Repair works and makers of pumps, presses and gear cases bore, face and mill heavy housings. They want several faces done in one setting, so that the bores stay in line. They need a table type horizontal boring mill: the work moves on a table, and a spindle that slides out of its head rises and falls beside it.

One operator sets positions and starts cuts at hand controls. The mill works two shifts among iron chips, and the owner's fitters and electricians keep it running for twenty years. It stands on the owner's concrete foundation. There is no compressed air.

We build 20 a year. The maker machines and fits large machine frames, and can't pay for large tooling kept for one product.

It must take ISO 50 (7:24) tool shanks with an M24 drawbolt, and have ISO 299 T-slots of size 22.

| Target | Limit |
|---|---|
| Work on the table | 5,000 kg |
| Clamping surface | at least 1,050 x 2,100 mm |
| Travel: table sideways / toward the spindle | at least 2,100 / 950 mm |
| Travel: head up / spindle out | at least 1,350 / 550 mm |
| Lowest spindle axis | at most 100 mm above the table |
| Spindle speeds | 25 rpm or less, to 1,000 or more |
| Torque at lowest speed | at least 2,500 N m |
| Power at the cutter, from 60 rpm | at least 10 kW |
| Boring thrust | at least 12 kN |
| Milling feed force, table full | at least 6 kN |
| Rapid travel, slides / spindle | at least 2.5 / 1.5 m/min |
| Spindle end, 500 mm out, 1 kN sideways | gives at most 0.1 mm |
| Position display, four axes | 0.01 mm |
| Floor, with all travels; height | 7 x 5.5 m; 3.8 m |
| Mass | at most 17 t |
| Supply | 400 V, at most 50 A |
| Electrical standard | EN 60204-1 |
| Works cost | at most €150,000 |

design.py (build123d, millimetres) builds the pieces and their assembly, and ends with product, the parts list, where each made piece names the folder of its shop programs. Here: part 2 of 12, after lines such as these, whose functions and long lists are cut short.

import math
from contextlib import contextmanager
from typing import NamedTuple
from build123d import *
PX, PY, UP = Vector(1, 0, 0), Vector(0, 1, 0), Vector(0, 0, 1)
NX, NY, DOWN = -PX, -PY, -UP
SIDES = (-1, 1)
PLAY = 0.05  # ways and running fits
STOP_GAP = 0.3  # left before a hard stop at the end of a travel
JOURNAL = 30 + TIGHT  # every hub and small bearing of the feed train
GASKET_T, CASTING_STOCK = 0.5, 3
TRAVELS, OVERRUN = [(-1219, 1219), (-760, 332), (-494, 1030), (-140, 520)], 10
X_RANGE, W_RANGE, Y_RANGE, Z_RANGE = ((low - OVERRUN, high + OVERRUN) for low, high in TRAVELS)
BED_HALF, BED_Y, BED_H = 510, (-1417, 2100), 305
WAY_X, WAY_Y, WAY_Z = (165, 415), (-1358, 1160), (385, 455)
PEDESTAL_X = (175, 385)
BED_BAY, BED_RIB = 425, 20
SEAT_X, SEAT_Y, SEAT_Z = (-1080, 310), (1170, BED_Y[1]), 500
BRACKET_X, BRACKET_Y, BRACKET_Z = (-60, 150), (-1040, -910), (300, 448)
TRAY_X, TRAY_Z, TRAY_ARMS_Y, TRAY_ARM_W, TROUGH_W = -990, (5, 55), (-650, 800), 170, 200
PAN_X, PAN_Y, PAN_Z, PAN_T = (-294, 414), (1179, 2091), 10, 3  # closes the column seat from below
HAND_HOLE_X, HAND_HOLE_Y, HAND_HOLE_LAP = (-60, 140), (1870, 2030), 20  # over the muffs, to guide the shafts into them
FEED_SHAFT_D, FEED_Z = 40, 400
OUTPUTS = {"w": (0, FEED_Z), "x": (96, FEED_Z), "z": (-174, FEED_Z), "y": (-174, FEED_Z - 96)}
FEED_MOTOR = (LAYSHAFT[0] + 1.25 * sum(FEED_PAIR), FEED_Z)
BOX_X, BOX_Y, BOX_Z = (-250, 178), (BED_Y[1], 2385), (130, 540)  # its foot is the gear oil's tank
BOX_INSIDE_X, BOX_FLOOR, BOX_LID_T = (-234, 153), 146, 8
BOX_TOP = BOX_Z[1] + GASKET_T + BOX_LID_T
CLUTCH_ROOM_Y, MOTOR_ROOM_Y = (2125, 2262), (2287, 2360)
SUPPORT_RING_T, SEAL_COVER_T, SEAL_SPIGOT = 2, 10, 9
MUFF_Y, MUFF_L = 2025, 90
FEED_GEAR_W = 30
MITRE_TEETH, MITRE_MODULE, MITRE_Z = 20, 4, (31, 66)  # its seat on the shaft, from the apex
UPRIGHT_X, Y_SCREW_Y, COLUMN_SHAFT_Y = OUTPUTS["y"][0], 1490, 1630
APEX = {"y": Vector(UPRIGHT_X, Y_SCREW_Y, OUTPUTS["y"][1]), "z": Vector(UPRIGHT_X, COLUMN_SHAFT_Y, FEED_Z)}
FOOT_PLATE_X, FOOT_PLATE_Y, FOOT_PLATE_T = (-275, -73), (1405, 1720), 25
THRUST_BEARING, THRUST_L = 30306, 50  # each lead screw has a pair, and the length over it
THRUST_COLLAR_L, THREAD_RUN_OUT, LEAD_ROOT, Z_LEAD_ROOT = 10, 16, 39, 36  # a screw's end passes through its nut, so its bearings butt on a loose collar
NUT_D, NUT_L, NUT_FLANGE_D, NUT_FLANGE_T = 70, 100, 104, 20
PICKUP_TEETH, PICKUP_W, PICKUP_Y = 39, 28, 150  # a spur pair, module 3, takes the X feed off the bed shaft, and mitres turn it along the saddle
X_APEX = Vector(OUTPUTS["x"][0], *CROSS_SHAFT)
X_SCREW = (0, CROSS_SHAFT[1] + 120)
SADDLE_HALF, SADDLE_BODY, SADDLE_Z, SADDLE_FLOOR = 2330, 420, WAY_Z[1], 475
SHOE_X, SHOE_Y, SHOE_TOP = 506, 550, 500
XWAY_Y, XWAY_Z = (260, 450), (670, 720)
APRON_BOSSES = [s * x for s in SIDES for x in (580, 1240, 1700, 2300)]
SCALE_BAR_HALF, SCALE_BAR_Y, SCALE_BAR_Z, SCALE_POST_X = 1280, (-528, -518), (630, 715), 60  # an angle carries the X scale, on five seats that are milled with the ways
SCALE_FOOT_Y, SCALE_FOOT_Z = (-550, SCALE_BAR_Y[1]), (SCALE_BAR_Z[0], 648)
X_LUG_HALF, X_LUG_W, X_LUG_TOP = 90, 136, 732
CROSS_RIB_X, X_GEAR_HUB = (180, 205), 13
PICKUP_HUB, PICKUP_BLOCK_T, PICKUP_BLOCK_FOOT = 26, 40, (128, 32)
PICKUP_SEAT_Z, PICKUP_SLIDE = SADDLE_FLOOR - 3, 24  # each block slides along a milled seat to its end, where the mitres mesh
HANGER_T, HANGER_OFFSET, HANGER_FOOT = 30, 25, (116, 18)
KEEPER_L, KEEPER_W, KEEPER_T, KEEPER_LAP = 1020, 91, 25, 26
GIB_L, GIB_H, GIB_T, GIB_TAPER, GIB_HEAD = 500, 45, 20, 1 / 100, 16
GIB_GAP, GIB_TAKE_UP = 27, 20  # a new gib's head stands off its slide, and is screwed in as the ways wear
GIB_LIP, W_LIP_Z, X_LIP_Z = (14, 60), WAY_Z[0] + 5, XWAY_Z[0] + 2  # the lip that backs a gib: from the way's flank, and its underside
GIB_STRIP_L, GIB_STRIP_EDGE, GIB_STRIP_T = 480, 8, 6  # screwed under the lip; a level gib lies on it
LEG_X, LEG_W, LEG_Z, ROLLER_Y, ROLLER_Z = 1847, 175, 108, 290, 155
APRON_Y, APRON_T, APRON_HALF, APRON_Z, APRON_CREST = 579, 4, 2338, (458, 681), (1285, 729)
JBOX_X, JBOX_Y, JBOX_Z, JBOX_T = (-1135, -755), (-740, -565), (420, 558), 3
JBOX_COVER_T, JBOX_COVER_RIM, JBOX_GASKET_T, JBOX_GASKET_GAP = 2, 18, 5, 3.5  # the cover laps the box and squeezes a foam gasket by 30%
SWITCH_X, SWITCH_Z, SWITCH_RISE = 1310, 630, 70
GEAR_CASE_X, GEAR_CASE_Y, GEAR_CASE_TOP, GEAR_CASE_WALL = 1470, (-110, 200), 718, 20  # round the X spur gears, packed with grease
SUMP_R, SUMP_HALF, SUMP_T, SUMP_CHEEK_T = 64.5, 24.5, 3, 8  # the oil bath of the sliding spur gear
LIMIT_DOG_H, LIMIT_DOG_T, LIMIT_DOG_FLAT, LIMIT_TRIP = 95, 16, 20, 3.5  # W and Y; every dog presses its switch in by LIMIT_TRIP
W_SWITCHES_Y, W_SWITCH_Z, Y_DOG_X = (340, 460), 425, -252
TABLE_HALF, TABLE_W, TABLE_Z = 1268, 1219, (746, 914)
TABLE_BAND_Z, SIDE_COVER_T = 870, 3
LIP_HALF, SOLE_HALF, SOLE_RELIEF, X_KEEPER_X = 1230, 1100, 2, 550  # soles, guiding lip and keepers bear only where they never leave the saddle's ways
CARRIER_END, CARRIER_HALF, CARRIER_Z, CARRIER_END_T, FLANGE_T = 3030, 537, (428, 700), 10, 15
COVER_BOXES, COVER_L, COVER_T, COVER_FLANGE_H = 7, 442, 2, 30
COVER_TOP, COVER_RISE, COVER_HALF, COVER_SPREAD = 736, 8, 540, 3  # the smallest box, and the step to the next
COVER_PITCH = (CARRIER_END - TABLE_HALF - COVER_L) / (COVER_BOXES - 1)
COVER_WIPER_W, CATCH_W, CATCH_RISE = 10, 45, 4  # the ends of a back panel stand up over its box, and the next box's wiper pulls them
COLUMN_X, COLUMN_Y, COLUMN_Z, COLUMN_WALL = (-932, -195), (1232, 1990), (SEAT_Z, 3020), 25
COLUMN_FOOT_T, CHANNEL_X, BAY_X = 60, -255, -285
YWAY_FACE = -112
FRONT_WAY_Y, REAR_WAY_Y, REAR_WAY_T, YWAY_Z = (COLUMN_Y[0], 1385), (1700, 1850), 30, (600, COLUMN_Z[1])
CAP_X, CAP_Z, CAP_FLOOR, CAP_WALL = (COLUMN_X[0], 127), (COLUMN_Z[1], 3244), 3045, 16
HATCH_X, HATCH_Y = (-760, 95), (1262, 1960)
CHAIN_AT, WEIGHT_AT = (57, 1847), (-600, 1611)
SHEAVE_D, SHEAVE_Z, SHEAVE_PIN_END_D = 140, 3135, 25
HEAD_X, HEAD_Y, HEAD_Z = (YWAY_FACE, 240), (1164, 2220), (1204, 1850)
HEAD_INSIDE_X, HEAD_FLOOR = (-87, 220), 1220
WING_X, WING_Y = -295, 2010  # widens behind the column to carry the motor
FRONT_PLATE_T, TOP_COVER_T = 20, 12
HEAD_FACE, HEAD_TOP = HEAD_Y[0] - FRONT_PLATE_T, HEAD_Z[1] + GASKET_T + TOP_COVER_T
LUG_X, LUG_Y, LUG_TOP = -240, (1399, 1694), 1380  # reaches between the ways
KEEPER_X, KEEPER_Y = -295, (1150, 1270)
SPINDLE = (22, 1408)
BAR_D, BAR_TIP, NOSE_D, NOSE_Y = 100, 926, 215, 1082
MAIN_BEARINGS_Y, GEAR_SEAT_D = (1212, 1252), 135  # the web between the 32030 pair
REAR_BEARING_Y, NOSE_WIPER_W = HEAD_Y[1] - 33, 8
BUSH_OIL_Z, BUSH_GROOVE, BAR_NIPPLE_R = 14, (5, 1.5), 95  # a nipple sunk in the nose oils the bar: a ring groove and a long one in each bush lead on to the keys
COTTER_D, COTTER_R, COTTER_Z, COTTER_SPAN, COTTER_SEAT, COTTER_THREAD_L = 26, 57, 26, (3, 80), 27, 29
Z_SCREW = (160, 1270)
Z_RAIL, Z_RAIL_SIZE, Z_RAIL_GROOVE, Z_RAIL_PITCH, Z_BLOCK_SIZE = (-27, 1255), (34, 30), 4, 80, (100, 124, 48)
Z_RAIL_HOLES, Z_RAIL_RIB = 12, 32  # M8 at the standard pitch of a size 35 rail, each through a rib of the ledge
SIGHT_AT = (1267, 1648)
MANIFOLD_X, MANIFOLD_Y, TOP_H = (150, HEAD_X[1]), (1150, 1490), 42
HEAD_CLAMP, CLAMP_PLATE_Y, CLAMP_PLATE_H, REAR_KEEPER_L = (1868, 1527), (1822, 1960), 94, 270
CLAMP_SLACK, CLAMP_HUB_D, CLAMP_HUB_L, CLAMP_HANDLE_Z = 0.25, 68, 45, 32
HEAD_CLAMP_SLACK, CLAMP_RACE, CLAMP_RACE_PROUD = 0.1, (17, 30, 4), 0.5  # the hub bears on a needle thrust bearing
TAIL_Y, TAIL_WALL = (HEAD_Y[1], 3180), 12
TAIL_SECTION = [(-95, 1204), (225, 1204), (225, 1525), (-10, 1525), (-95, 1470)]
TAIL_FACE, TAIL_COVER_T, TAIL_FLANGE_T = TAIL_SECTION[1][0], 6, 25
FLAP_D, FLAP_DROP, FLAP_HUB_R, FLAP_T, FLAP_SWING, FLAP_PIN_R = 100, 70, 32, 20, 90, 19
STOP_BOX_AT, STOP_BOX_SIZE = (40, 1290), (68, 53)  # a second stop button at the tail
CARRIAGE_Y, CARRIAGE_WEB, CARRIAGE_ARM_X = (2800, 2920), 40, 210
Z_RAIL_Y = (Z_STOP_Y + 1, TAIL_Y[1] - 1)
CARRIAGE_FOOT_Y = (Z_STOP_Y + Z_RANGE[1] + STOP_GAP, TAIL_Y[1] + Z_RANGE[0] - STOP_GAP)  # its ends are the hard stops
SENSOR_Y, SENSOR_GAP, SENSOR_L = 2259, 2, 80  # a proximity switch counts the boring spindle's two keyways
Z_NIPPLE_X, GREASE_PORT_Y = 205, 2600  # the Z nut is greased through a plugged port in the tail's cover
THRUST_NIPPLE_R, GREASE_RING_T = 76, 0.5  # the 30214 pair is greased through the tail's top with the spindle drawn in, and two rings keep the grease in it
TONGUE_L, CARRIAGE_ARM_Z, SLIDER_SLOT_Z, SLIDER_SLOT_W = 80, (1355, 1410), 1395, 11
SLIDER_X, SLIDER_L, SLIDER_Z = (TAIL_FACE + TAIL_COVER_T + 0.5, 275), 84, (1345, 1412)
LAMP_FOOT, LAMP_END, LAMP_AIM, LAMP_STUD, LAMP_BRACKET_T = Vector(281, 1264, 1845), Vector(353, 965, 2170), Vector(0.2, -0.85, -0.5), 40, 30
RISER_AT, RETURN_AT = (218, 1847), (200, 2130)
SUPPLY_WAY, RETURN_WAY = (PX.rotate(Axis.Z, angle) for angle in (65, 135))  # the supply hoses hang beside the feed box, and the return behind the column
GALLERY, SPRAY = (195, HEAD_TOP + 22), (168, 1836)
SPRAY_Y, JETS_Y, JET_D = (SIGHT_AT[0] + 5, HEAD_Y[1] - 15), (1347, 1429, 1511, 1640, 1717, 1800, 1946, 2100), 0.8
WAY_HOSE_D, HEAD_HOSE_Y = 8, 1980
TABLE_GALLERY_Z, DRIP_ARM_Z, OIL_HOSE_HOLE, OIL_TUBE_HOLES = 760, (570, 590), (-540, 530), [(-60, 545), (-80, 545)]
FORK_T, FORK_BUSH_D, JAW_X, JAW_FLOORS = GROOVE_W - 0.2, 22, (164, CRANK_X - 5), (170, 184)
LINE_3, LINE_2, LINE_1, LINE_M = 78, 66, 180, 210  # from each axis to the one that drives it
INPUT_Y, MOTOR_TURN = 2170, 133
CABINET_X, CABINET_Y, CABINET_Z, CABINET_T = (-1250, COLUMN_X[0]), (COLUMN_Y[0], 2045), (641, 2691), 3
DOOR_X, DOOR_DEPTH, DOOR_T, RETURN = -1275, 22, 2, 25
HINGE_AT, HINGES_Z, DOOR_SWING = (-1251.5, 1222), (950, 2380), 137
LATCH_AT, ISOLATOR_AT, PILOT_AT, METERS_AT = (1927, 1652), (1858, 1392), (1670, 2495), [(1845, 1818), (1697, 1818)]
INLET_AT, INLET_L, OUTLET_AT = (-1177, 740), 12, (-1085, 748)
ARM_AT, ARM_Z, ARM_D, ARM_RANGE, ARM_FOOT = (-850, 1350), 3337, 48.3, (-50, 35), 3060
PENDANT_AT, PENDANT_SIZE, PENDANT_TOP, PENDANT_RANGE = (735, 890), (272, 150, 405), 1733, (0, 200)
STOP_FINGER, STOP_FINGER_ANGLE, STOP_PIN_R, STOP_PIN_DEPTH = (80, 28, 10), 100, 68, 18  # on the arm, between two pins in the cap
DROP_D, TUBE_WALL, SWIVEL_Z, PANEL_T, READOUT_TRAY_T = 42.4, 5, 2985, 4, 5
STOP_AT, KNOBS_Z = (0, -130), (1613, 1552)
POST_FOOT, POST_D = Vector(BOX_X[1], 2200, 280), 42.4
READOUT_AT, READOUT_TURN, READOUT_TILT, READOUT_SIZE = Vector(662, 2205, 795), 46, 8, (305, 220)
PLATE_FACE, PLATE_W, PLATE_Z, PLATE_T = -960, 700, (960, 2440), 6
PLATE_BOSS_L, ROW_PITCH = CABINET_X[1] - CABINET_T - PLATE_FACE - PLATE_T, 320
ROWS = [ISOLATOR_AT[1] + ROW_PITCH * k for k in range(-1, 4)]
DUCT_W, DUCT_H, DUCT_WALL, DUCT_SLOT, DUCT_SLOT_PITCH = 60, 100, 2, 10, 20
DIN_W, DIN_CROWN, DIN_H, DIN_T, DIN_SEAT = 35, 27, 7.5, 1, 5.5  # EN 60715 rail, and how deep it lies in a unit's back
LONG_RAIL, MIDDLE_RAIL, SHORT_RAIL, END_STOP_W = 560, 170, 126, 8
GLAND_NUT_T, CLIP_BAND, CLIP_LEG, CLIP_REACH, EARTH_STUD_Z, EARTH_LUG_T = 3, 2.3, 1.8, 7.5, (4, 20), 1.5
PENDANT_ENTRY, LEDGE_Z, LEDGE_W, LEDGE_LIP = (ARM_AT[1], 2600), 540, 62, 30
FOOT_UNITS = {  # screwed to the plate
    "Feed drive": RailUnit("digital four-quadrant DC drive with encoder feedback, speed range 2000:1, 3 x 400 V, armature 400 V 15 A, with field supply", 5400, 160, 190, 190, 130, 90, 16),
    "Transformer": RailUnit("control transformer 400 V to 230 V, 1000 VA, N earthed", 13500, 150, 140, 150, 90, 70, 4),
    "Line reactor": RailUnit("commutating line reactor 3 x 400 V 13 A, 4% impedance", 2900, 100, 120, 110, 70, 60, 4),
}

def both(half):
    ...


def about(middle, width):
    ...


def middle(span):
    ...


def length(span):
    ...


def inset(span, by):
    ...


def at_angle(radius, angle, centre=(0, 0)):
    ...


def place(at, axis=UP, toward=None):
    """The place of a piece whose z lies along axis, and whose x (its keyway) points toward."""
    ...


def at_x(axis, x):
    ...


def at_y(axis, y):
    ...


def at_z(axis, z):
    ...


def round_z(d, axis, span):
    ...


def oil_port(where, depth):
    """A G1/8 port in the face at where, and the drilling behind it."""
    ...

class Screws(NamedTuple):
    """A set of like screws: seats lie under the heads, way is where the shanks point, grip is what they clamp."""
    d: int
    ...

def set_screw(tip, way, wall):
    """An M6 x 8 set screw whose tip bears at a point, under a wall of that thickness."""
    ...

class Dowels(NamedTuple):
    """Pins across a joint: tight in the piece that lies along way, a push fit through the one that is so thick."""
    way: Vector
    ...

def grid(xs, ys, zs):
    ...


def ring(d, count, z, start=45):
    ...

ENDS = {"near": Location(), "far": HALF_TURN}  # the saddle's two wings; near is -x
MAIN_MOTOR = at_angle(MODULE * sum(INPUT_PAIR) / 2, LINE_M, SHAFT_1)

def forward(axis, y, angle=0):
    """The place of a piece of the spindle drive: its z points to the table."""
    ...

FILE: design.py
Z_SCREW_AT = place(at_y(Z_SCREW, TAIL_Y[1] + THRUST_COLLAR_L), NY)
NUTS_AT = {"w": place(at_y(OUTPUTS["w"], -80), PY), "x": place(at_x(X_SCREW, NUT_L / 2), NX), "y": place((UPRIGHT_X, Y_SCREW_Y, LUG_TOP), DOWN)}
Z_NUT_AT = place(at_y(Z_SCREW, CARRIAGE_Y[1]), NY, PX)
Z_NIPPLE_AT, GREASE_PORT_AT = (place((x, y, Z_SCREW[1]), PX) for x, y in ((Z_NIPPLE_X, CARRIAGE_Y[1] - NUT_L / 2), (TAIL_FACE + TAIL_COVER_T, GREASE_PORT_Y)))
THRUST_NIPPLE_AT = Pos(SPINDLE[0], middle(CARRIAGE_Y), SPINDLE[1] + THRUST_NIPPLE_R)
THRUST_PORT_AT = Pos(SPINDLE[0], middle(CARRIAGE_Y) - TRAVELS[3][0], TAIL_SECTION[2][1])
Z_BLOCKS = [Pos(at_y(Z_RAIL, y)) for y in inset(CARRIAGE_FOOT_Y, Z_BLOCK_SIZE[1] / 2 + 1)]
SENSOR_AT, SENSOR_TIP = place((TAIL_SECTION[0][0], SENSOR_Y, SPINDLE[1]), NX), TAIL_SECTION[0][0] - SPINDLE[0] + BAR_D / 2 + SENSOR_GAP
SENSOR_SOCKET = Pos(0, 0, SENSOR_TIP + SENSOR_L)
HEAD_CROSS = (COLUMN_SHAFT_Y, Z_SCREW[1])
W_KEEPERS = [turn * Pos(WAY_X[1] - KEEPER_LAP, 0, WAY_Z[0] - PLAY) * Rot(0, 0, -90) for turn in ENDS.values()]
X_KEEPERS = [turn * Pos(s * X_KEEPER_X, XWAY_Y[1] - KEEPER_LAP, XWAY_Z[0] - PLAY) for turn in ENDS.values() for s in SIDES]
W_GIBS = [place((-WAY_X[0], s * SHOE_Y, W_LIP_Z + GIB_H / 2), UP * s, NY * s) for s in SIDES]
X_GIBS = [place((s * LIP_HALF, -XWAY_Y[0], X_LIP_Z + GIB_H / 2), DOWN * s, NX * s) for s in SIDES]
GIB_STRIPS = {"saddle": [place((-WAY_X[0], s * (SHOE_Y - GIB_L / 2), W_LIP_Z), UP, NY) for s in SIDES],
              "table": [Pos(s * (LIP_HALF - GIB_L / 2), -XWAY_Y[0], X_LIP_Z) for s in SIDES]}
Y_GIB, Y_GIB_ROOM = place((YWAY_FACE - 40, FRONT_WAY_Y[1], HEAD_Z[1]), PX, DOWN), 15  # it hangs from its screw
HANGERS = [Pos(X_APEX.X, PICKUP_Y + s * (HANGER_OFFSET + HANGER_T / 2), FEED_Z) for s in SIDES]
PICKUP_AT, PICKUP_Z = place(X_APEX, NY, DOWN), about(X_APEX.Y - PICKUP_Y, PICKUP_W)  # the short shaft, and its spur gear's span from the apex
PICKUP_SHOULDERS = (PICKUP_Z[0] - PICKUP_HUB, MITRE_Z[1])
PICKUP_BLOCKS = [Pos(X_APEX + NY * z) * turn for z, turn in zip(PICKUP_SHOULDERS, ENDS.values())]
DRIP_AT = (X_APEX.X + 37, X_APEX.Y)
W_STOP_L = 78
W_STOPS = [Pos(-PEDESTAL_X[1], end + s * (KEEPER_L / 2 + STOP_GAP + W_STOP_L / 2), WAY_Z[0]) for end, s in zip(W_RANGE, SIDES)]
LEGS = [Pos(s * LEG_X, 0, 0) for s in SIDES]
ROLLER_PINS = [place((-LEG_W / 2, s * ROLLER_Y, ROLLER_Z), PX) for s in SIDES]
TRAY_ARMS = [Pos(-BED_HALF, y, 0) for y in TRAY_ARMS_Y]
SIDE_COVERS = [turn * place((0, SIDE_COVER_T - TABLE_W / 2, TABLE_Z[0]), NY, PX) for turn in ENDS.values()]
Z_SWITCHES = [place((TAIL_FACE + TAIL_COVER_T, middle(CARRIAGE_Y) - end - 12 * s, SLIDER_Z[0] + LIMIT_TRIP - SWITCH_RISE), PX, PY) for end, s in zip(Z_RANGE, SIDES)]
SWITCHES = [place((s * SWITCH_X, -APRON_Y - APRON_T, SWITCH_Z), NY, PX) for s in SIDES]
W_SWITCHES = [place((-SHOE_X, y, W_SWITCH_Z), NX, PY) for y in W_SWITCHES_Y]
W_DOGS = [place((-BED_HALF, y + end + s * (LIMIT_DOG_FLAT - 5), W_SWITCH_Z - SWITCH_RISE + LIMIT_TRIP - LIMIT_DOG_H), NX, NY) for y, end, s in zip(W_SWITCHES_Y, W_RANGE, SIDES)]
Y_DOG = place((Y_DOG_X, WING_Y, middle(HEAD_Z)), NY, UP)
Y_SWITCHES = [place((Y_DOG_X - LIMIT_DOG_H + LIMIT_TRIP - SWITCH_RISE, COLUMN_Y[1], middle(HEAD_Z) + end + s * (LIMIT_DOG_FLAT - 5)), PY, UP) for end, s in zip(Y_RANGE, SIDES)]
SLIDE_CLAMPS = {"saddle": place((WAY_X[1], 400, middle(WAY_Z)), PX, DOWN), "table": place((150, XWAY_Y[1], 698), PY, DOWN)}  # on the flank of the way
SUMP_AT = place(at_y(OUTPUTS["x"], PICKUP_Y), NY, PX)
CHAIN_WAY = (at_z(WEIGHT_AT, 0) - at_z(CHAIN_AT, 0)).normalized()
SHEAVES = [place(at_z(end, SHEAVE_Z) - CHAIN_WAY * (s * SHEAVE_D / 2), UP.cross(CHAIN_WAY)) for end, s in zip((CHAIN_AT, WEIGHT_AT), SIDES)]
SHEAVE_BLOCKS = [[sheave * Pos(0, 0, s * 35) for s in SIDES] for sheave in SHEAVES]
MAIN_MOTOR_AT = forward(MAIN_MOTOR, HEAD_Y[1], MOTOR_TURN)
FEED_MOTOR_AT = forward(FEED_MOTOR, BOX_Y[1])
CLUTCHES_AT = {axis: place(at_y(output, CLUTCH_ROOM_Y[0]), PY) for axis, output in OUTPUTS.items()}
SLEEVES_AT = [Pos(apex.X, apex.Y, SEAT_Z + FOOT_PLATE_T) for apex in APEX.values()]
OIL_PUMP_AT = Pos(middle((SEAT_X[1], BED_HALF)), 1940, BED_H) * Rot(0, 0, 180)  # on the bed's ledge: the lowered headstock passes 100 beside it and 200 over it
WAY_PUMP_AT = Pos(BOX_X[1], 2250, 345) * Rot(0, 0, 90)
NOSE_CAP_AT = forward(SPINDLE, HEAD_FACE)
BAR_AT = place(at_y(SPINDLE, BAR_TIP), PY, at_y(at_angle(1, LINE_3), 0))
DRIVE_KEYS = [Rot(0, 0, a) for a in (90, 270)]
BAR_NIPPLE_AT = place((-BAR_NIPPLE_R, 0, NOSE_WIPER_W + BUSH_OIL_Z), NX)  # on the hollow spindle
REAR_KEEPERS = [Pos(0, 0, z) for z in inset(HEAD_Z, REAR_KEEPER_L / 2)]
FACE_WIPERS = [Pos(0, middle(y), 0) for y in (FRONT_WAY_Y, REAR_WAY_Y)]
HEAD_CLAMP_AT = place(at_x(HEAD_CLAMP, HEAD_X[1] + HEAD_CLAMP_SLACK + CLAMP_RACE_PROUD), PX, DOWN)  # the handle hangs down, and is tight within a third of a turn
HEAD_HANDLE_AT = place((CLAMP_HUB_D / 2, 0, CLAMP_HANDLE_Z), PX.rotate(Axis.Y, -25))  # leans out, and so swings over the speed levers
COTTER_AT = Rot(0, 0, 45) * place((COTTER_R, 0, COTTER_Z), PY, PX)  # on the hollow spindle; its x points away from the bar
COTTERS = [BAR_AT * Pos(0, 0, NOSE_Y - BAR_TIP) * COTTER_AT * Rot(turn, 0, 0) for turn in (0, 180)]
SPINDLE_CLAMP_AT = COTTERS[0] * Pos(0, 0, COTTER_SEAT + CLAMP_SLACK)
TAIL_END_T = THRUST_COLLAR_L + THRUST_L
TAIL_BACK = TAIL_Y[1] + TAIL_END_T
FLAP_AT = place((SPINDLE[0], TAIL_BACK, SPINDLE[1] + FLAP_DROP), PY, PX)  # its y points down
FLAP_PIN_AT = FLAP_AT * Pos(-FLAP_PIN_R, 0, -12)
FLAP_SWITCH = FLAP_AT * Pos(FLAP_HUB_R - LIMIT_TRIP + SWITCH_RISE, 0) * Rot(0, 0, 90)
STOP_BOX = place(at_y(STOP_BOX_AT, TAIL_BACK), PY, PX)
OIL_SWITCH_AT = place(at_y(SPRAY, HEAD_Y[1]), PY)  # at the far end of the spray pipe
OIL_DROPS = {(SPRAY[0], SIGHT_AT[0]): 7, (RISER_AT[0], SIGHT_AT[0]): JET_D, (GALLERY[0], middle(MAIN_BEARINGS_Y)): JET_D}  # from the manifold: place and bore
DOOR_AT, HINGES = place((DOOR_X, 0, 0), PX, PY), [Pos(*HINGE_AT, z) for z in HINGES_Z]
STOP_FINGER_AT = Pos(*ARM_AT, CAP_Z[1]) * Rot(0, 0, STOP_FINGER_ANGLE)
ARM_PINS = [STOP_FINGER_AT * Rot(0, 0, end) * Pos(STOP_PIN_R, s * (STOP_FINGER[1] / 2 + 6 + PLAY), -STOP_PIN_DEPTH) for end, s in zip(ARM_RANGE, SIDES)]
PENDANT = Pos(*PENDANT_AT, PENDANT_TOP)
PANEL_AT = PENDANT * place((0, PENDANT_SIZE[1] / 2 + PANEL_T, -PENDANT_SIZE[2] / 2), PY, NX)
OVALS = [place((-652, COLUMN_Y[0], 2560), NY, PX), place((CAP_X[1], 1640, 3138), PX, PY)]
POST_FLANGE_AT = place(POST_FOOT, PX)
READOUT = Pos(READOUT_AT) * Rot(0, 0, READOUT_TURN) * Rot(-READOUT_TILT, 0, 0)

PLATE_AT = place((PLATE_FACE, middle(CABINET_Y), 0), NX, NY)
ISOLATOR_X = middle(CABINET_Y) - ISOLATOR_AT[0]
DIN_RAILS = [  # place, length, the middle of the first unit, and the units
    (PLATE_AT * Pos(-68, ROWS[0]), LONG_RAIL, -158, "X2 X3 PE X1 F5"),
    (PLATE_AT * Pos(0, ROWS[1]), LONG_RAIL, ISOLATOR_X, "Q0 XD Q1 K0 Q2 Q3 K3 Q4 F4"),
    (PLATE_AT * Pos(0, ROWS[2]), LONG_RAIL, -240, "B1 F1 K1 K2 K4 A1 K5 A2"),
    (PLATE_AT * Pos(200, ROWS[3]), MIDDLE_RAIL, -37.8, "F6 F2 G1 F3"),
    (PLATE_AT * Pos(0, ROWS[4]), LONG_RAIL, -210, "X4 X5 X6 X7"),
]
JBOX_RAIL = (place((-975, JBOX_Y[1] - JBOX_T, middle(JBOX_Z)), NY, UP), SHORT_RAIL, 0, "X8")
FOOT_UNITS_AT = {"U1": PLATE_AT * Pos(-180, ROWS[3]), "R1": PLATE_AT * Pos(283, ROWS[0]), "T1": PLATE_AT * Pos(20, ROWS[3])}
RISER_X, DUCT_L, RISER_L = (PLATE_W - DUCT_W) / 2, PLATE_W - 2 * DUCT_W, 3 * ROW_PITCH + DUCT_W
DUCTS = {DUCT_L: [PLATE_AT * Pos(0, z + ROW_PITCH / 2) for z in ROWS[:-1]], RISER_L: [PLATE_AT * Pos(s * RISER_X, ROWS[2]) * Rot(0, 0, 90 * s) for s in SIDES]}
KNOBS = [place((PENDANT_AT[0] + PENDANT_SIZE[0] / 2, PENDANT_AT[1], z), PX) for z in KNOBS_Z]
INLET, OUTLET = (place(at_y(at, CABINET_Y[0]), NY) for at in (INLET_AT, OUTLET_AT))
EARTH_STUDS = {"cabinet": place((CABINET_X[1] - CABINET_T, 1600, 860), NX), "door": place((DOOR_X + DOOR_T, 1420, 2420), PX, DOWN)}
WALL_GLANDS = {  # by the piece whose wall they pass
    "Cabinet floor": {name: (size, place((-1060, y, CABINET_Z[0]), DOWN)) for name, size, y in (("saddle gland", 20, 1420), ("signal gland", 32, 1640), ("motor gland", 32, 1810))},
    "Cabinet body": {"spindle gland": (32, place((-1030, CABINET_Y[1], 2540), PY)), "head gland": (40, place((-1160, CABINET_Y[1], 2540), PY)),
                     "pendant gland": (20, place(at_x(PENDANT_ENTRY, CABINET_X[1] - CABINET_T), NX))},
    "Junction box": {"side gland": (20, place((JBOX_X[1], -622, 500), PX)), "back gland": (20, place((-795, JBOX_Y[1], 445), PY))},
    "Junction box floor": {"floor gland": (32, place((-1085, middle(JBOX_Y), JBOX_Z[0]), DOWN))},
}
SEAT_LANE = (SEAT_X[0] + 35, SEAT_Y[1] - 13.5)  # cables run round the column's foot
TRAY_TIE, HOSE_TIE = ((TRAY_X + TROUGH_W / 2 + aside, 620) for aside in (0, 60))
CABLE_CLIPS = {  # by the piece that they are screwed to; a bundle runs along y, and the screw lies toward x
    "Bed": {**{f"side {k}": (d, place((SEAT_LANE[0], y, SEAT_Z), UP, NX)) for k, (d, y) in enumerate(((12, 1240), (10, 1520), (16, 1790), (25, 1980)), 1)},
            **{f"rear {k}": (d, place((x, SEAT_LANE[1] - 3 * (x > BOX_X[0]), SEAT_Z), UP, NY)) for k, (d, x) in enumerate(((25, -900), (25, -620), (25, -320), (25, -20), (25, 270)), 1)},
            **{f"oil {k}": (WAY_HOSE_D, place((x, SEAT_Y[1], SEAT_Z - 50), PY, DOWN)) for k, x in enumerate((-450, -930), 1)},
            **{f"oil {k}": (WAY_HOSE_D, place((SEAT_X[0], y, SEAT_Z - 50), NX, DOWN)) for k, y in enumerate((1900, 1350), 3)},
            "oil 5": (WAY_HOSE_D, place((SEAT_X[1] - 35, HEAD_HOSE_Y, SEAT_Z), UP, UP.cross(SUPPLY_WAY)))},
    "Column": {f"column {k}": (d, place((-490, COLUMN_Y[1], z), PY, NX)) for k, (d, z) in enumerate(((5, 2350), (5, 1850), (5, 1350), (10, 800)), 1)},
    "Saddle": {"wing 1": (10, place((-640, 150, SADDLE_Z), DOWN, NX)), "wing 2": (10, place((-640, -250, SADDLE_Z), DOWN, NX)),
               "rib": (5, place((middle(CROSS_RIB_X), -120, 570), UP, NY)), "floor": (5, place((-90, 70, SADDLE_FLOOR), UP, NX) * Rot(0, 0, -25)),
               "saddle oil": (WAY_HOSE_D, place((HOSE_TIE[0], 250, SADDLE_Z), DOWN, NX)),
               **{f"lip {k}": (5, place((SHOE_X, y, 410), PX, UP)) for k, y in enumerate((-120, -380), 1)},
               **{f"shoe {k}": (5, place((x, -500, SHOE_TOP), UP, NY)) for k, x in enumerate((420, 0, -450), 1)}},
    "Headstock": {"under 1": (5, place((-150, 1195, HEAD_Z[0]), DOWN, NY)), **{f"under {k}": (5, place((-20, y, HEAD_Z[0]), DOWN, PX)) for k, y in ((2, 1400), (3, 1850))},
                  "conduit": (28, place((60, 2180, HEAD_Z[0]), DOWN, PY)), **{f"lamp {k}": (5, place((HEAD_X[1], y, 1785), PX, UP)) for k, y in enumerate((1420, 1750, 2080), 1)},
                  "lamp 4": (10, place((HEAD_X[1], 2180, 1600), PX, PY)), "corner": (10, place((HEAD_X[1], 2180, 1235), PX, PY)),
                  "head oil": (WAY_HOSE_D, place((HEAD_X[1] - 12, HEAD_HOSE_Y, HEAD_Z[0]), DOWN, UP.cross(SUPPLY_WAY)))},
    "Front keeper": {"keeper": (5, place((KEEPER_X, 1215, 1350), NX, NY))},
    "Tail cover": {f"tail {k}": (d, place((TAIL_FACE + TAIL_COVER_T, y, 1247), PX, UP)) for k, d, y in (("end", 10, 3085), (1, 12, 2780), (2, 12, 2480))},
    "Tail housing": {"sensor": (5, place((TAIL_SECTION[0][0], SENSOR_Y + 10, 1240), NX, PY))},
    "Slider": {"slider": (5, place((SLIDER_X[1] - 5, middle(CARRIAGE_Y) - SLIDER_L / 2, 1372), NY, NX))},
    "Table": {**{f"table {k}": (5, place((x, -562, TABLE_Z[0]), DOWN, PY)) for k, x in enumerate((-175, -450), 1)}, "table 3": (16, place((-450, -615, TABLE_Z[0]), DOWN, PY))},
}
TIE_MOUNTS = {  # stuck on; a bundle runs along x
    "Cabinet body": {**{f"wall {k}": place((-1160, CABINET_Y[1] - CABINET_T, z), NY) for k, z in enumerate((2100, 1720, 1340, 950), 1)},
                     "jamb": place((-1170, CABINET_Y[0] + CABINET_T, 2300), PY)},
    "Cabinet door": {f"door {k}": place((DOOR_X + DOOR_T, y, z), PX, way) for k, (y, z, way) in enumerate(((1340, 2250, UP), (1560, 2350, PY), (1770, 2000, UP)), 1)},
    "Pendant case": {"pendant tie": PENDANT * place((0, 3 - PENDANT_SIZE[1] / 2, -190), PY)},
}
LEDGE_TIES, LEDGE_TIE_Y, LEDGE_ANCHOR = (-600, -80, 440, 960), -600, (-420, -614)
MAIN_MOTOR_SOCKET, FEED_MOTOR_SOCKET, ENCODER_SOCKET = place((205, 80, -180), PY), Pos(130, 22, -195), Pos(130, -25, -195)
OIL_PUMP_SOCKET, WAY_PUMP_SOCKET, SWITCH_SOCKETS = place((0, 0, 172), NY), place((-72, -64, 225), NX), [place((s * 25, 14, 15), PX * s) for s in SIDES]
STOP_BOX_SOCKET, OIL_SWITCH_SOCKET = place((0, STOP_BOX_SIZE[0] / 2, 20), PY), Pos(0, 0, 45)
READOUT_SOCKETS = [place((x, READOUT_SIZE[1] / 2, 60), PY, PX) for x in (-100, 100, -50, 50, 0)]  # two scales on each counter, and the mains

W_FEED_Y, X_FEED_Z, Y_FEED_X, Y_NUT_FEED_X = -100, 600, middle((HEAD_X[0], HEAD_INSIDE_X[0])), -125
SADDLE_PORTS = {  # with the depth of each drilling
    "left way": (place((-middle(WAY_X), W_FEED_Y, SADDLE_FLOOR), UP, PX), SADDLE_FLOOR - SADDLE_Z),
    "rear way": (place((0, SADDLE_BODY, X_FEED_Z), PY, NX), SADDLE_BODY - middle(XWAY_Y)),
    "mitres": (place(at_z(DRIP_AT, DRIP_ARM_Z[1]), UP, NX), length(DRIP_ARM_Z)),
    "nut": (place((0, -30, SADDLE_FLOOR), UP, NX), SADDLE_FLOOR - FEED_Z),
    "right way": (place((middle(WAY_X), W_FEED_Y, SADDLE_FLOOR), UP, NX), SADDLE_FLOOR - SADDLE_Z),
    "front way": (place((0, -SADDLE_BODY, X_FEED_Z), NY, NX), SADDLE_BODY - middle(XWAY_Y)),
}
SLEEVE_BUSH_L = 30
MITRE_FEED_Y, MITRE_FEED_SLANT = 1550, 35  # drilled from the upper bush's seat; its oil runs on over the gears and down the column shaft's keyway
MITRE_FEED = Pos(UPRIGHT_X, COLUMN_SHAFT_Y - 30, LUG_TOP - SLEEVE_BUSH_L / 2) * Rot(180 - MITRE_FEED_SLANT, 0, 0)
MITRE_FEED_L = (MITRE_FEED.position.Y - MITRE_FEED_Y) / math.sin(math.radians(MITRE_FEED_SLANT))
# The guiding lip, the gib and the keepers are fed high up, each into a groove across its face; the lower rear keeper has what runs down from the upper
SIDE_FEED_Z, LIP_FEED_DROP = 1763, 15
SIDE_FEEDS = {"rear keeper": (-125, 1902), "gib": (Y_GIB.position.X, 1422), "lip": (Y_GIB.position.X, 1218), "front keeper": (-130, 1177)}
SIDE_PORTS = {name: (place(at_z(at, HEAD_Z[0]), DOWN, PX), SIDE_FEED_Z + 5 - HEAD_Z[0]) for name, at in SIDE_FEEDS.items()}
HEAD_PORTS = {
    "rear way": (place((Y_FEED_X, middle(REAR_WAY_Y), HEAD_Z[0]), DOWN, PX), length(HEAD_Z) / 2 + 5),
    "mitre": (place((UPRIGHT_X, MITRE_FEED_Y, HEAD_Z[0]), DOWN, PX), (MITRE_FEED * Pos(0, 0, MITRE_FEED_L)).position.Z - HEAD_Z[0]),
    "nut": (place((Y_NUT_FEED_X, Y_SCREW_Y, HEAD_Z[0]), DOWN, PX), LUG_TOP - NUT_L / 2 - HEAD_Z[0] + 5),
    "front way": (place((Y_FEED_X, middle(FRONT_WAY_Y), HEAD_Z[0]), DOWN, PX), length(HEAD_Z) / 2 + 5),
}
HEAD_PORTS = dict(sorted((HEAD_PORTS | SIDE_PORTS).items(), key=lambda port: -port[1][0].position.Y))  # from the rear, as the outlets lie
DISTRIBUTORS = {"saddle": (Pos(-133, -200, SADDLE_FLOOR), SADDLE_PORTS), "head": (place((60, 1542, HEAD_Z[0]), DOWN, NY), HEAD_PORTS)}
OUTLETS, OUTLET_PITCH, DISTRIBUTOR_H = 8, 17, 22  # two of the saddle's outlets are capped
W_GROOVES = [(place((s * middle(WAY_X), 0, SADDLE_Z), DOWN, PY), 480, 95, 5) for s in SIDES]
X_GROOVES = [(place((0, s * middle(XWAY_Y), XWAY_Z[1]), DOWN, PX), SOLE_HALF - 50, 70, 8) for s in SIDES]
Y_GROOVES = [(place((YWAY_FACE, middle(y), middle(HEAD_Z)), NX, UP), 280, 55, 4) for y in (FRONT_WAY_Y, REAR_WAY_Y)]

# Linear scales: the origin lies on the mounting face at the reading head, and the lips face -y. A head's bracket meets its slide at y = its reach.
# The X and W scales hang lips down, and the W scale lies under the way's overhang, above the gutter's rim
SCALE_H, SCALE_T, SCALE_REACH = 28, 18, 61
SCALE_SLOT = 7  # a screw's travel in a scale's slotted holes
REACHES = {"x": 46, "w": 18, "y": -SCALE_REACH, "z": -SCALE_REACH}
READER_BRACKET_T = {"x": 18, "w": 28, "y": 28, "z": 28}

SCALES = {
    "x": (place((0, SCALE_BAR_Y[0], TABLE_Z[0] - REACHES["x"]), NY, PX), both(1275)),
    "w": (place((PEDESTAL_X[1], 110, WAY_Z[0] - PLAY - KEEPER_T - REACHES["w"]), PX, PY), (-830, 400)),
    "y": (place((KEEPER_X - SCALE_REACH, COLUMN_Y[0], 1530), NY, UP), (-800, 1484)),
    "z": (place((TAIL_FACE + TAIL_COVER_T, middle(CARRIAGE_Y), SLIDER_Z[1] + SCALE_REACH), PX, PY), (-570, 190)),
}


def on_door(at):
    return place(at_x(at, DOOR_X), NX, PY)


def scale_screws(axis):
    span = SCALES[axis][1]
    between = {"x": about(0, length(inset(span, 12)) / 3), "z": ()}.get(axis, [middle(span) + 60])
    return Screws(4, 20, DOWN, grid([*inset(span, 12), *between], [-8], [SCALE_T - 4]), SCALE_T - 4, 4)


def reader_screws(axis):
    thick = READER_BRACKET_T[axis]
    return Screws(4, thick + 2, DOWN, grid(both(20), [-23], [SCALE_T + thick - 5]), thick - 5, 5)


def flange_screws(axis):
    side = math.copysign(1, REACHES[axis])
    return Screws(5, 20, PY * side, grid(both(34), [REACHES[axis] - 12 * side], [SCALE_T + READER_BRACKET_T[axis] / 2]), 12)


def bracket_screws(axis):
    return flange_screws(axis).at(SCALES[axis][0])


def clip_screw(d, where=Location()):
    return Screws(5, 12, DOWN, [(d / 2 + CLIP_REACH, 0, CLIP_LEG)], CLIP_LEG, button=True).at(where)


def clip_taps(piece):
    return [tap for clip in CABLE_CLIPS[piece].values() for tap in clip_screw(*clip).taps()]


def gland_holes(piece):
    return [where * round_z(size + 0.5, (0, 0), (-4, 1)) for size, where in WALL_GLANDS[piece].values()]


def rail_screws(long):
    return Screws(5, 12, DOWN, grid(both(long / 2 - 7), [0], [DIN_T]), DIN_T, button=True)


def duct_screws(long):
    return Screws(5, 12, DOWN, grid(both(long * 0.3), [0], [DUCT_WALL]), DUCT_WALL, button=True)


def foot_screws(piece):
    return Screws(6, 12, DOWN, grid(both(FOOT_UNITS[piece].wide / 2 + 8), about(0, FOOT_UNITS[piece].high - 30), [3]), 3, button=True)


def way_oil_holes(body):
    where, ports = DISTRIBUTORS[body]
    return *(oil_port(port, depth) for port, depth in ports.values()), *DISTRIBUTOR_SCREWS.at(where).taps()


BED_WAY_SCREWS = Screws(16, 50, UP, grid([0], [*(BED_BAY * k - 1290 for k in range(6)), 1090], [-30]), 30)
BED_WAYS = [Pos(s * middle(WAY_X), 0, WAY_Z[0]) for s in SIDES]
W_STOP_SCREWS = Screws(12, 35, PX, grid([-17], both(20), [-20]), 17, 13)
BRACKET_SCREWS = Screws(16, 50, DOWN, grid((-45, 135), inset(BRACKET_Y, -18), [BRACKET_Z[0] + 28]), 28)
TRAY_SCREWS = Screws(8, 30, PX, grid([-8], both(45), [30]), 8)
PAN_SCREWS = Screws(6, 12, UP, grid(inset(PAN_X, 60), inset(PAN_Y, 8), [PAN_Z - PAN_T]) + grid(inset(PAN_X, 8), [middle(PAN_Y)], [PAN_Z - PAN_T]), PAN_T, button=True)
HAND_HOLE_SCREWS = Screws(6, 12, DOWN, grid(inset(HAND_HOLE_X, -HAND_HOLE_LAP / 2), [middle(HAND_HOLE_Y)], [SEAT_Z + 5]), 5, button=True)
LIMIT_DOG_SCREWS = Screws(6, 20, DOWN, grid(both(25), [18], [LIMIT_DOG_T - 7]), LIMIT_DOG_T - 7, 7)
SUMP_SCREWS = Screws(4, 30, NY, grid(both(56), [SADDLE_FLOOR - FEED_Z], both(SUMP_HALF - SUMP_CHEEK_T / 2)), SADDLE_FLOOR - SADDLE_Z)
GEAR_LID_SCREWS = Screws(6, 12, NX, grid([GEAR_CASE_X + 2], inset(GEAR_CASE_Y, GEAR_CASE_WALL / 2), [620]), 2, button=True)
BRACKET_DOWELS = Dowels(DOWN, [(x, y, BRACKET_Z[0]) for x, y in zip((90, 45), inset(BRACKET_Y, -18))], BRACKET_SCREWS.grip)
BOX_SCREWS = Screws(16, 50, NY, grid(inset(BOX_X, -22), [CLUTCH_ROOM_Y[0]], (170, 470)), 25)
BOX_DOWELS = Dowels(NY, grid(inset(BOX_X, -22), [BOX_Y[0]], [215]), BOX_SCREWS.grip)
BOX_LID_SCREWS = Screws(6, 20, DOWN, grid((BOX_X[0] + 14, middle(BOX_X), BOX_X[1] - 14), inset(BOX_Y, 12), [BOX_TOP]), BOX_LID_T + GASKET_T)
SEAL_COVER_SCREWS = Screws(5, 20, UP, ring(78, 3, -SEAL_COVER_T, 0), SEAL_COVER_T)
FIELD_GRIP = SEAL_COVER_T + CLUTCH_ROOM_Y[0] - BOX_Y[0]
FIELD_SCREWS = Screws(5, 45, UP, ring(78, 3, -FIELD_GRIP, 0), FIELD_GRIP)
THRUST_CAP_SCREWS = Screws(5, 20, DOWN, ring(84, 3, 12, 60), 12, 11)
SLEEVE_SCREWS = Screws(6, 20, DOWN, ring(94, 3, 8, 0), 8)
ARMATURE_SCREWS = Screws(6, 35, DOWN, ring(58, 3, 23, 0), 23, FEED_GEAR_W - 23)
MUFF_SCREW = set_screw((0, JOURNAL / 2, MUFF_L / 4), NY, 10)
FEED_MOTOR_SCREWS = Screws(12, 35, UP, ring(215, 4, -13), 13).at(FEED_MOTOR_AT)
MAIN_MOTOR_SCREWS = Screws(16, 50, UP, ring(300, 4, -15), 15).at(MAIN_MOTOR_AT)
FOOT_PLATE_SCREWS = Screws(12, 35, DOWN, grid(inset(FOOT_PLATE_X, 15), inset(FOOT_PLATE_Y, 25), [SEAT_Z + 10]), 10, 15)
FOOT_PLATE_DOWELS = Dowels(DOWN, [(x, y, SEAT_Z) for x, y in zip(inset(FOOT_PLATE_X, 15), inset(FOOT_PLATE_Y, 70))], FOOT_PLATE_T)
OIL_PUMP_SCREWS = Screws(6, 20, DOWN, grid(both(75), both(45), [9]), 9)
WAY_PUMP_SCREWS = Screws(6, 12, PY, grid(both(98.5), [-3], [142]), 3, button=True)
POST_SCREWS = Screws(12, 35, DOWN, grid(both(38), both(38), [10]), 10)
NUT_SCREWS = Screws(8, 30, UP, ring(87, 4, -11), 11, 9)
Z_NUT_SCREWS = Screws(6, 20, UP, ring(76, 4, -8), 8, 12)
KEEPER_SCREWS = Screws(12, 35, UP, grid((-450, -225, 0, 225, 450), [60], [-12]), 12, 13)
GIB_SCREW = Screws(8, 60, PX, [(-GIB_GAP - GIB_HEAD, 36, 0)], GIB_GAP + GIB_HEAD)  # threaded to its head, so that a nut locks it to the gib
GIB_TAP = GIB_SCREW._replace(long=GIB_SCREW.long + GIB_TAKE_UP)
GIB_STRIP_SCREWS = Screws(8, 16, UP, grid(both(150), [40], [-GIB_STRIP_T]), GIB_STRIP_T, button=True)
HANGER_SCREWS = Screws(8, 30, UP, grid(both(49), [0], [SADDLE_Z - FEED_Z - HANGER_FOOT[1]]), HANGER_FOOT[1])
DISTRIBUTOR_SCREWS = Screws(5, 20, DOWN, grid(both(OUTLET_PITCH * OUTLETS / 2 + 6), [6], [DISTRIBUTOR_H - 10]), DISTRIBUTOR_H - 10, 10)
PICKUP_BLOCK_SCREWS = Screws(10, 50, DOWN, grid(both(52), [PICKUP_BLOCK_T / 2], [PICKUP_SEAT_Z - X_APEX.Z + PICKUP_BLOCK_FOOT[1]]), PICKUP_BLOCK_FOOT[1])
LEG_SCREWS = Screws(16, 50, DOWN, grid(both(50), both(375), [SADDLE_Z + 25]), 25)
ROLLER_PIN_SCREWS = Screws(8, 30, UP, [(33, 0, -10)], 10)  # only keeps the pin in its bores
APRON_SCREWS = Screws(8, 16, PY, grid(APRON_BOSSES, [-APRON_Y - APRON_T], [620]), APRON_T, button=True)
REAR_APRON_SCREWS = APRON_SCREWS.only(0, 2, 3, 4, 6, 7)
JBOX_SCREWS = Screws(8, 30, PY, grid(inset(JBOX_X, 90), [JBOX_Y[1] - JBOX_T], [500]), JBOX_T)
JBOX_COVER_AT = place((middle(JBOX_X), JBOX_Y[0], middle(JBOX_Z)), PY, PX)
JBOX_COVER_SCREWS = Screws(5, 12, UP, grid(both(length(JBOX_X) / 2 - 16), both(45), [0]), JBOX_COVER_T + JBOX_GASKET_GAP, button=True)
SWITCH_SCREWS = Screws(4, 30, DOWN, grid(both(18), [0], [25]), 25, 5)
WIPER_SCREWS = Screws(5, 12, PY, grid(both(80), [-3], [16]), 3, button=True)
BED_WIPERS = [[turn * Pos(s * middle(WAY_X), -SHOE_Y, SADDLE_Z) for s in SIDES] for turn in ENDS.values()]
CARRIER_SCREWS = Screws(16, 50, PX, grid([-SADDLE_HALF - FLANGE_T], both(335), (505, 615)), FLANGE_T)
CARRIER_DOWELS = Dowels(PX, grid([-SADDLE_HALF], both(335), [560]), FLANGE_T)  # reamed with the rails set flush to the ways
RAIL_Y = (370, XWAY_Y[1])
CARRIER_END_SCREWS = Screws(8, 30, PX, grid([-CARRIER_END], both(middle(RAIL_Y)), [middle(XWAY_Z)]), CARRIER_END_T)
COVER_END_SCREWS = Screws(5, 12, DOWN, grid([CARRIER_END_T / 2], both(400), [COVER_TOP]), COVER_T, button=True)
COVER_TABLE_SCREWS = Screws(6, 12, PX, grid([COVER_L - COVER_T], both(400), [COVER_TOP + (COVER_BOXES - 1) * COVER_RISE + COVER_FLANGE_H - 12]), COVER_T, button=True)
GUIDES = [Pos(COVER_L - COVER_T / 2, 0, XWAY_Z[1]) * turn * Pos(0, XWAY_Y[1], 0) for turn in ENDS.values()]
GUIDE_T, GUIDE_NECK = 14, (20, (-56, 4))  # the guides are also the buffers of the closing boxes; reach and height of the neck in the panel
GUIDE_PLAY, GUIDE_LEAD_IN = 1, 2  # beside and under the way, and the chamfers that lift a guide over the joint to the carrier
COVER_STROKE = (GUIDE_T - COVER_PITCH, COVER_L - COVER_T - COVER_WIPER_W - COVER_PITCH)
COVERS = [Pos(k * COVER_PITCH - CARRIER_END, 0, 0) for k in range(COVER_BOXES)]
X_LUG_SCREWS = Screws(16, 50, UP, grid(both(70), both(48), [X_LUG_TOP - 15]), 15, 17)
X_LUG_DOWELS = Dowels(UP, grid(both(70), [0], [X_LUG_TOP]), X_LUG_SCREWS.grip + X_LUG_SCREWS.sunk)
SIDE_COVER_SCREWS = Screws(6, 12, DOWN, grid((*both(580), *both(1220)), [60], [SIDE_COVER_T]), SIDE_COVER_T, button=True)
DOG_Y, DOG_Z = (-606, -590), SWITCH_Z + SWITCH_RISE - LIMIT_TRIP
DOG_SCREWS = Screws(6, 35, UP, grid(both(60), [middle(DOG_Y)], [TABLE_Z[0] - 23]), 23, TABLE_Z[0] - 23 - DOG_Z)
SCALE_BAR_SCREWS = Screws(8, 30, DOWN, grid([SCALE_POST_X, *(x for x in APRON_BOSSES if abs(x) < SCALE_BAR_HALF)], [SCALE_FOOT_Y[0] + 11], [SCALE_FOOT_Z[1]]), length(SCALE_FOOT_Z))
COLUMN_SCREWS = Screws(24, 100, DOWN, grid((-880, -680, -480, -260), (1200, 2025), [SEAT_Z + COLUMN_FOOT_T]) + grid([-968], (1400, 1820), [SEAT_Z + COLUMN_FOOT_T]), COLUMN_FOOT_T)
COLUMN_DOWELS = Dowels(DOWN, [(-780, 1200, SEAT_Z), (-370, 2025, SEAT_Z)], COLUMN_FOOT_T, 30, 60)
YWAY_SCREWS_Z = [700 + 370 * k for k in range(7)]
FRONT_WAY_SCREWS = Screws(16, 120, PX, grid([BAY_X], [1338], YWAY_SCREWS_Z), COLUMN_X[1] - BAY_X)
REAR_WAY_SCREWS = Screws(12, 160, PX, grid([BAY_X], [1757], YWAY_SCREWS_Z), YWAY_FACE - REAR_WAY_T - BAY_X)
Y_STOP_D = COLUMN_DOWELS.d
Y_STOPS = [(y, face + end + s * (STOP_GAP + Y_STOP_D / 2)) for y, face, end, s in zip((1550, 1570), (HEAD_Z[0], LUG_TOP), Y_RANGE, SIDES)]
CAP_SCREWS = Screws(16, 50, DOWN, grid((-720, -550, -380), (1290, 1932), [CAP_FLOOR]), 25)
CAP_DOWELS = Dowels(DOWN, [(-635, 1290, CAP_Z[0]), (-465, 1932, CAP_Z[0])], CAP_SCREWS.grip)
CAP_LID_SCREWS = Screws(6, 12, DOWN, grid([middle(HATCH_X)], inset(HATCH_Y, -10), [CAP_Z[1] + 3]), 3, button=True)
SHEAVE_SCREWS = Screws(10, 50, NX, grid([CAP_FLOOR - SHEAVE_Z + 35], both(45), [0]), 35)
SWIVEL_STOP = Screws(6, 12, NY, [(0, 31, -25)], 2.5, button=True)  # locks the nut and limits the swing; it carries no weight
FRONT_PLATE_SCREWS = Screws(12, 35, PY, grid((-100, 159), [HEAD_Y[0] - 7], (1228, 1835)), 7, 13)
NOSE_CAP_SCREWS = Screws(10, 50, DOWN, ring(262, 6, 11, 0), 11 + FRONT_PLATE_T, 11)
TOP_COVER_SCREWS = Screws(8, 30, DOWN, grid([230], (1545, 1890, 2200), [HEAD_TOP]) + grid([-100], (1480, 1650, 1950), [HEAD_TOP])
                          + grid([WING_X + 10], (2030, 2200), [HEAD_TOP]) + grid([40], (1177, 2205), [HEAD_TOP]), TOP_COVER_T + GASKET_T)
MANIFOLD_SCREWS = Screws(8, 30, DOWN, grid([229], inset(MANIFOLD_Y, 50), [HEAD_TOP + 7]), 7 + TOP_COVER_SCREWS.grip, TOP_H - 7)
MANIFOLD_INNER_SCREW = Screws(8, 30, DOWN, [(165, middle(MAIN_BEARINGS_Y), HEAD_TOP + 18)], 18, 24)
EDGE_WIPER_SCREWS = Screws(6, 35, DOWN, grid((-75, -52), [1205], [HEAD_TOP + 25]), 25, 17)
FACE_WIPER_SCREWS = Screws(6, 35, DOWN, grid([-75], both(42), [HEAD_TOP + 25]), 25, 17)
FRONT_KEEPER_SCREWS = Screws(16, 120, PX, grid([KEEPER_X + 18], [1198], (1270, 1440, 1620, 1790)), COLUMN_X[1] - PLAY - KEEPER_X - 18, 18)
REAR_KEEPER_X, REAR_KEEPER_Y = YWAY_FACE - REAR_WAY_T - PLAY, (1822, 1915)
REAR_KEEPER_SCREWS = Screws(12, 35, PX, grid([REAR_KEEPER_X - 12], [1885], (-95, 0, 95)), 12, 13)
REAR_KEEPER_FEED_Z = SIDE_FEED_Z - REAR_KEEPERS[1].position.Z
REAR_KEEPER_PLUG = set_screw((REAR_KEEPER_X - KEEPER_T / 2, REAR_KEEPER_Y[0] + 8, REAR_KEEPER_FEED_Z), PY, 8)  # these two close oil drillings
LIP_PLUG = set_screw((Y_GIB.position.X, HEAD_Y[0] + 9, SIDE_FEED_Z - LIP_FEED_DROP), PY, 9)
CLAMP_PLATE_SCREWS = Screws(8, 30, PX, grid([REAR_KEEPER_X - 16], [CLAMP_PLATE_Y[1] - 15], about(HEAD_CLAMP[1], 50)), 16, 9)
READER_GUARD_SCREWS = Screws(6, 12, PY, grid([-250], [KEEPER_Y[0] - 3], (1300, 1800)), 3, button=True)
MITRE_COVER_SCREWS = Screws(5, 12, UP, [(LUG_X + 7, 1574, HEAD_Z[0] - 3), (-100, 1686, HEAD_Z[0] - 3)], 3, button=True)
TAIL_SCREWS = Screws(12, 35, NY, [at_y(p, TAIL_Y[0] + 15) for p in ((-118, 1235), (-118, 1430), (120, 1545), (205, 1545), (80, 1245))], 15, TAIL_FLANGE_T - 15)
TAIL_DOWELS = Dowels(NY, [at_y(p, TAIL_Y[0]) for p in ((-118, 1280), (162, 1545))], TAIL_FLANGE_T)
TAIL_END_DOWELS = Dowels(NY, [at_y(p, TAIL_Y[1]) for p in ((40, 1219), (110, 1510))], TAIL_END_T)
TAIL_END_SCREWS = Screws(10, 50, NY, [at_y(p, TAIL_Y[1] + 34) for p in ((-80, 1219), (90, 1219), (210, 1510), (0, 1510))], 34, TAIL_END_T - 34)
STOP_BOX_SCREWS = Screws(4, 20, DOWN, ring(72, 2, 12), 12, STOP_BOX_SIZE[1] - 12)
FLAP_PIVOT_D, FLAP_PIVOT_THREAD = 12, (10, 16)  # ISO 7379
TAIL_WINDOW_Y, TAIL_WINDOW_Z = (2290, 3110), (1240, 1490)
TAIL_COVER_SCREWS = Screws(8, 16, NX, grid([TAIL_FACE + TAIL_COVER_T], (*TAIL_WINDOW_Y, middle(TAIL_WINDOW_Y)), inset(TAIL_WINDOW_Z, -12)), TAIL_COVER_T, button=True)
SLIDER_SCREWS = Screws(6, 70, NX, grid([SLIDER_X[1] - 7], about(middle(CARRIAGE_Y), 36), [SLIDER_SLOT_Z]), SLIDER_X[1] - 7 - CARRIAGE_ARM_X, 7)
Z_RAIL_SCREWS = Screws(8, 30, UP, grid([Z_RAIL[0]], [middle(Z_RAIL_Y) + (k - (Z_RAIL_HOLES - 1) / 2) * Z_RAIL_PITCH for k in range(Z_RAIL_HOLES)], [Z_RAIL[1] - 17]), 17, Z_RAIL[1] - 17 - HEAD_Z[0])
Z_BLOCK_SCREWS = Screws(8, 30, UP, grid(both(41), both(31), [Z_BLOCK_SIZE[2] - 13]), 13)
JAW_SCREWS = Screws(5, 20, NX, grid([JAW_FLOORS[1] - 6], [0], both(8)), length(JAW_FLOORS) - 6, 6)
DRIVE_KEY_SCREW = Screws(5, 20, UP, [(42.5, -5, 0)], 12.5, 12.5)
HOLDER_SCREW = set_screw((36, 6.5, -7.5), NX, 14)  # nips a seated holder by the floor of its drive slot while the drawbolt is worked
LAMP_SCREWS = Screws(6, 20, NX, grid([HEAD_X[1] + 10], about(LAMP_FOOT.Y, 50), [LAMP_FOOT.Z - 15]), 10)
CABINET_SCREWS = Screws(12, 35, PX, grid([CABINET_X[1] - CABINET_T], (1300, 1920), (760, 2570)), CABINET_T)
GLAND_SCREWS = Screws(6, 12, UP, ring(60, 4, -3), 3, button=True)
PANEL_SCREWS = Screws(5, 12, DOWN, grid(both(PENDANT_SIZE[0] / 2 - 18), both(140), [0]), PANEL_T, button=True)
READOUT_SCREWS = Screws(6, 12, UP, grid(both(110), [0], [-READOUT_TRAY_T]), READOUT_TRAY_T, button=True)
OVAL_SCREWS = Screws(8, 16, DOWN, grid(both(160), [0], [8]), 8, button=True)
METER_SCREWS = Screws(5, 12, UP, ring(141, 2, -DOOR_T), DOOR_T, button=True)
HINGE_SCREWS = Screws(8, 16, PY, grid([24], [CABINET_Y[0] - HINGE_AT[1] - 3], (-39, -13)), 3 + CABINET_T, button=True)  # with nuts inside
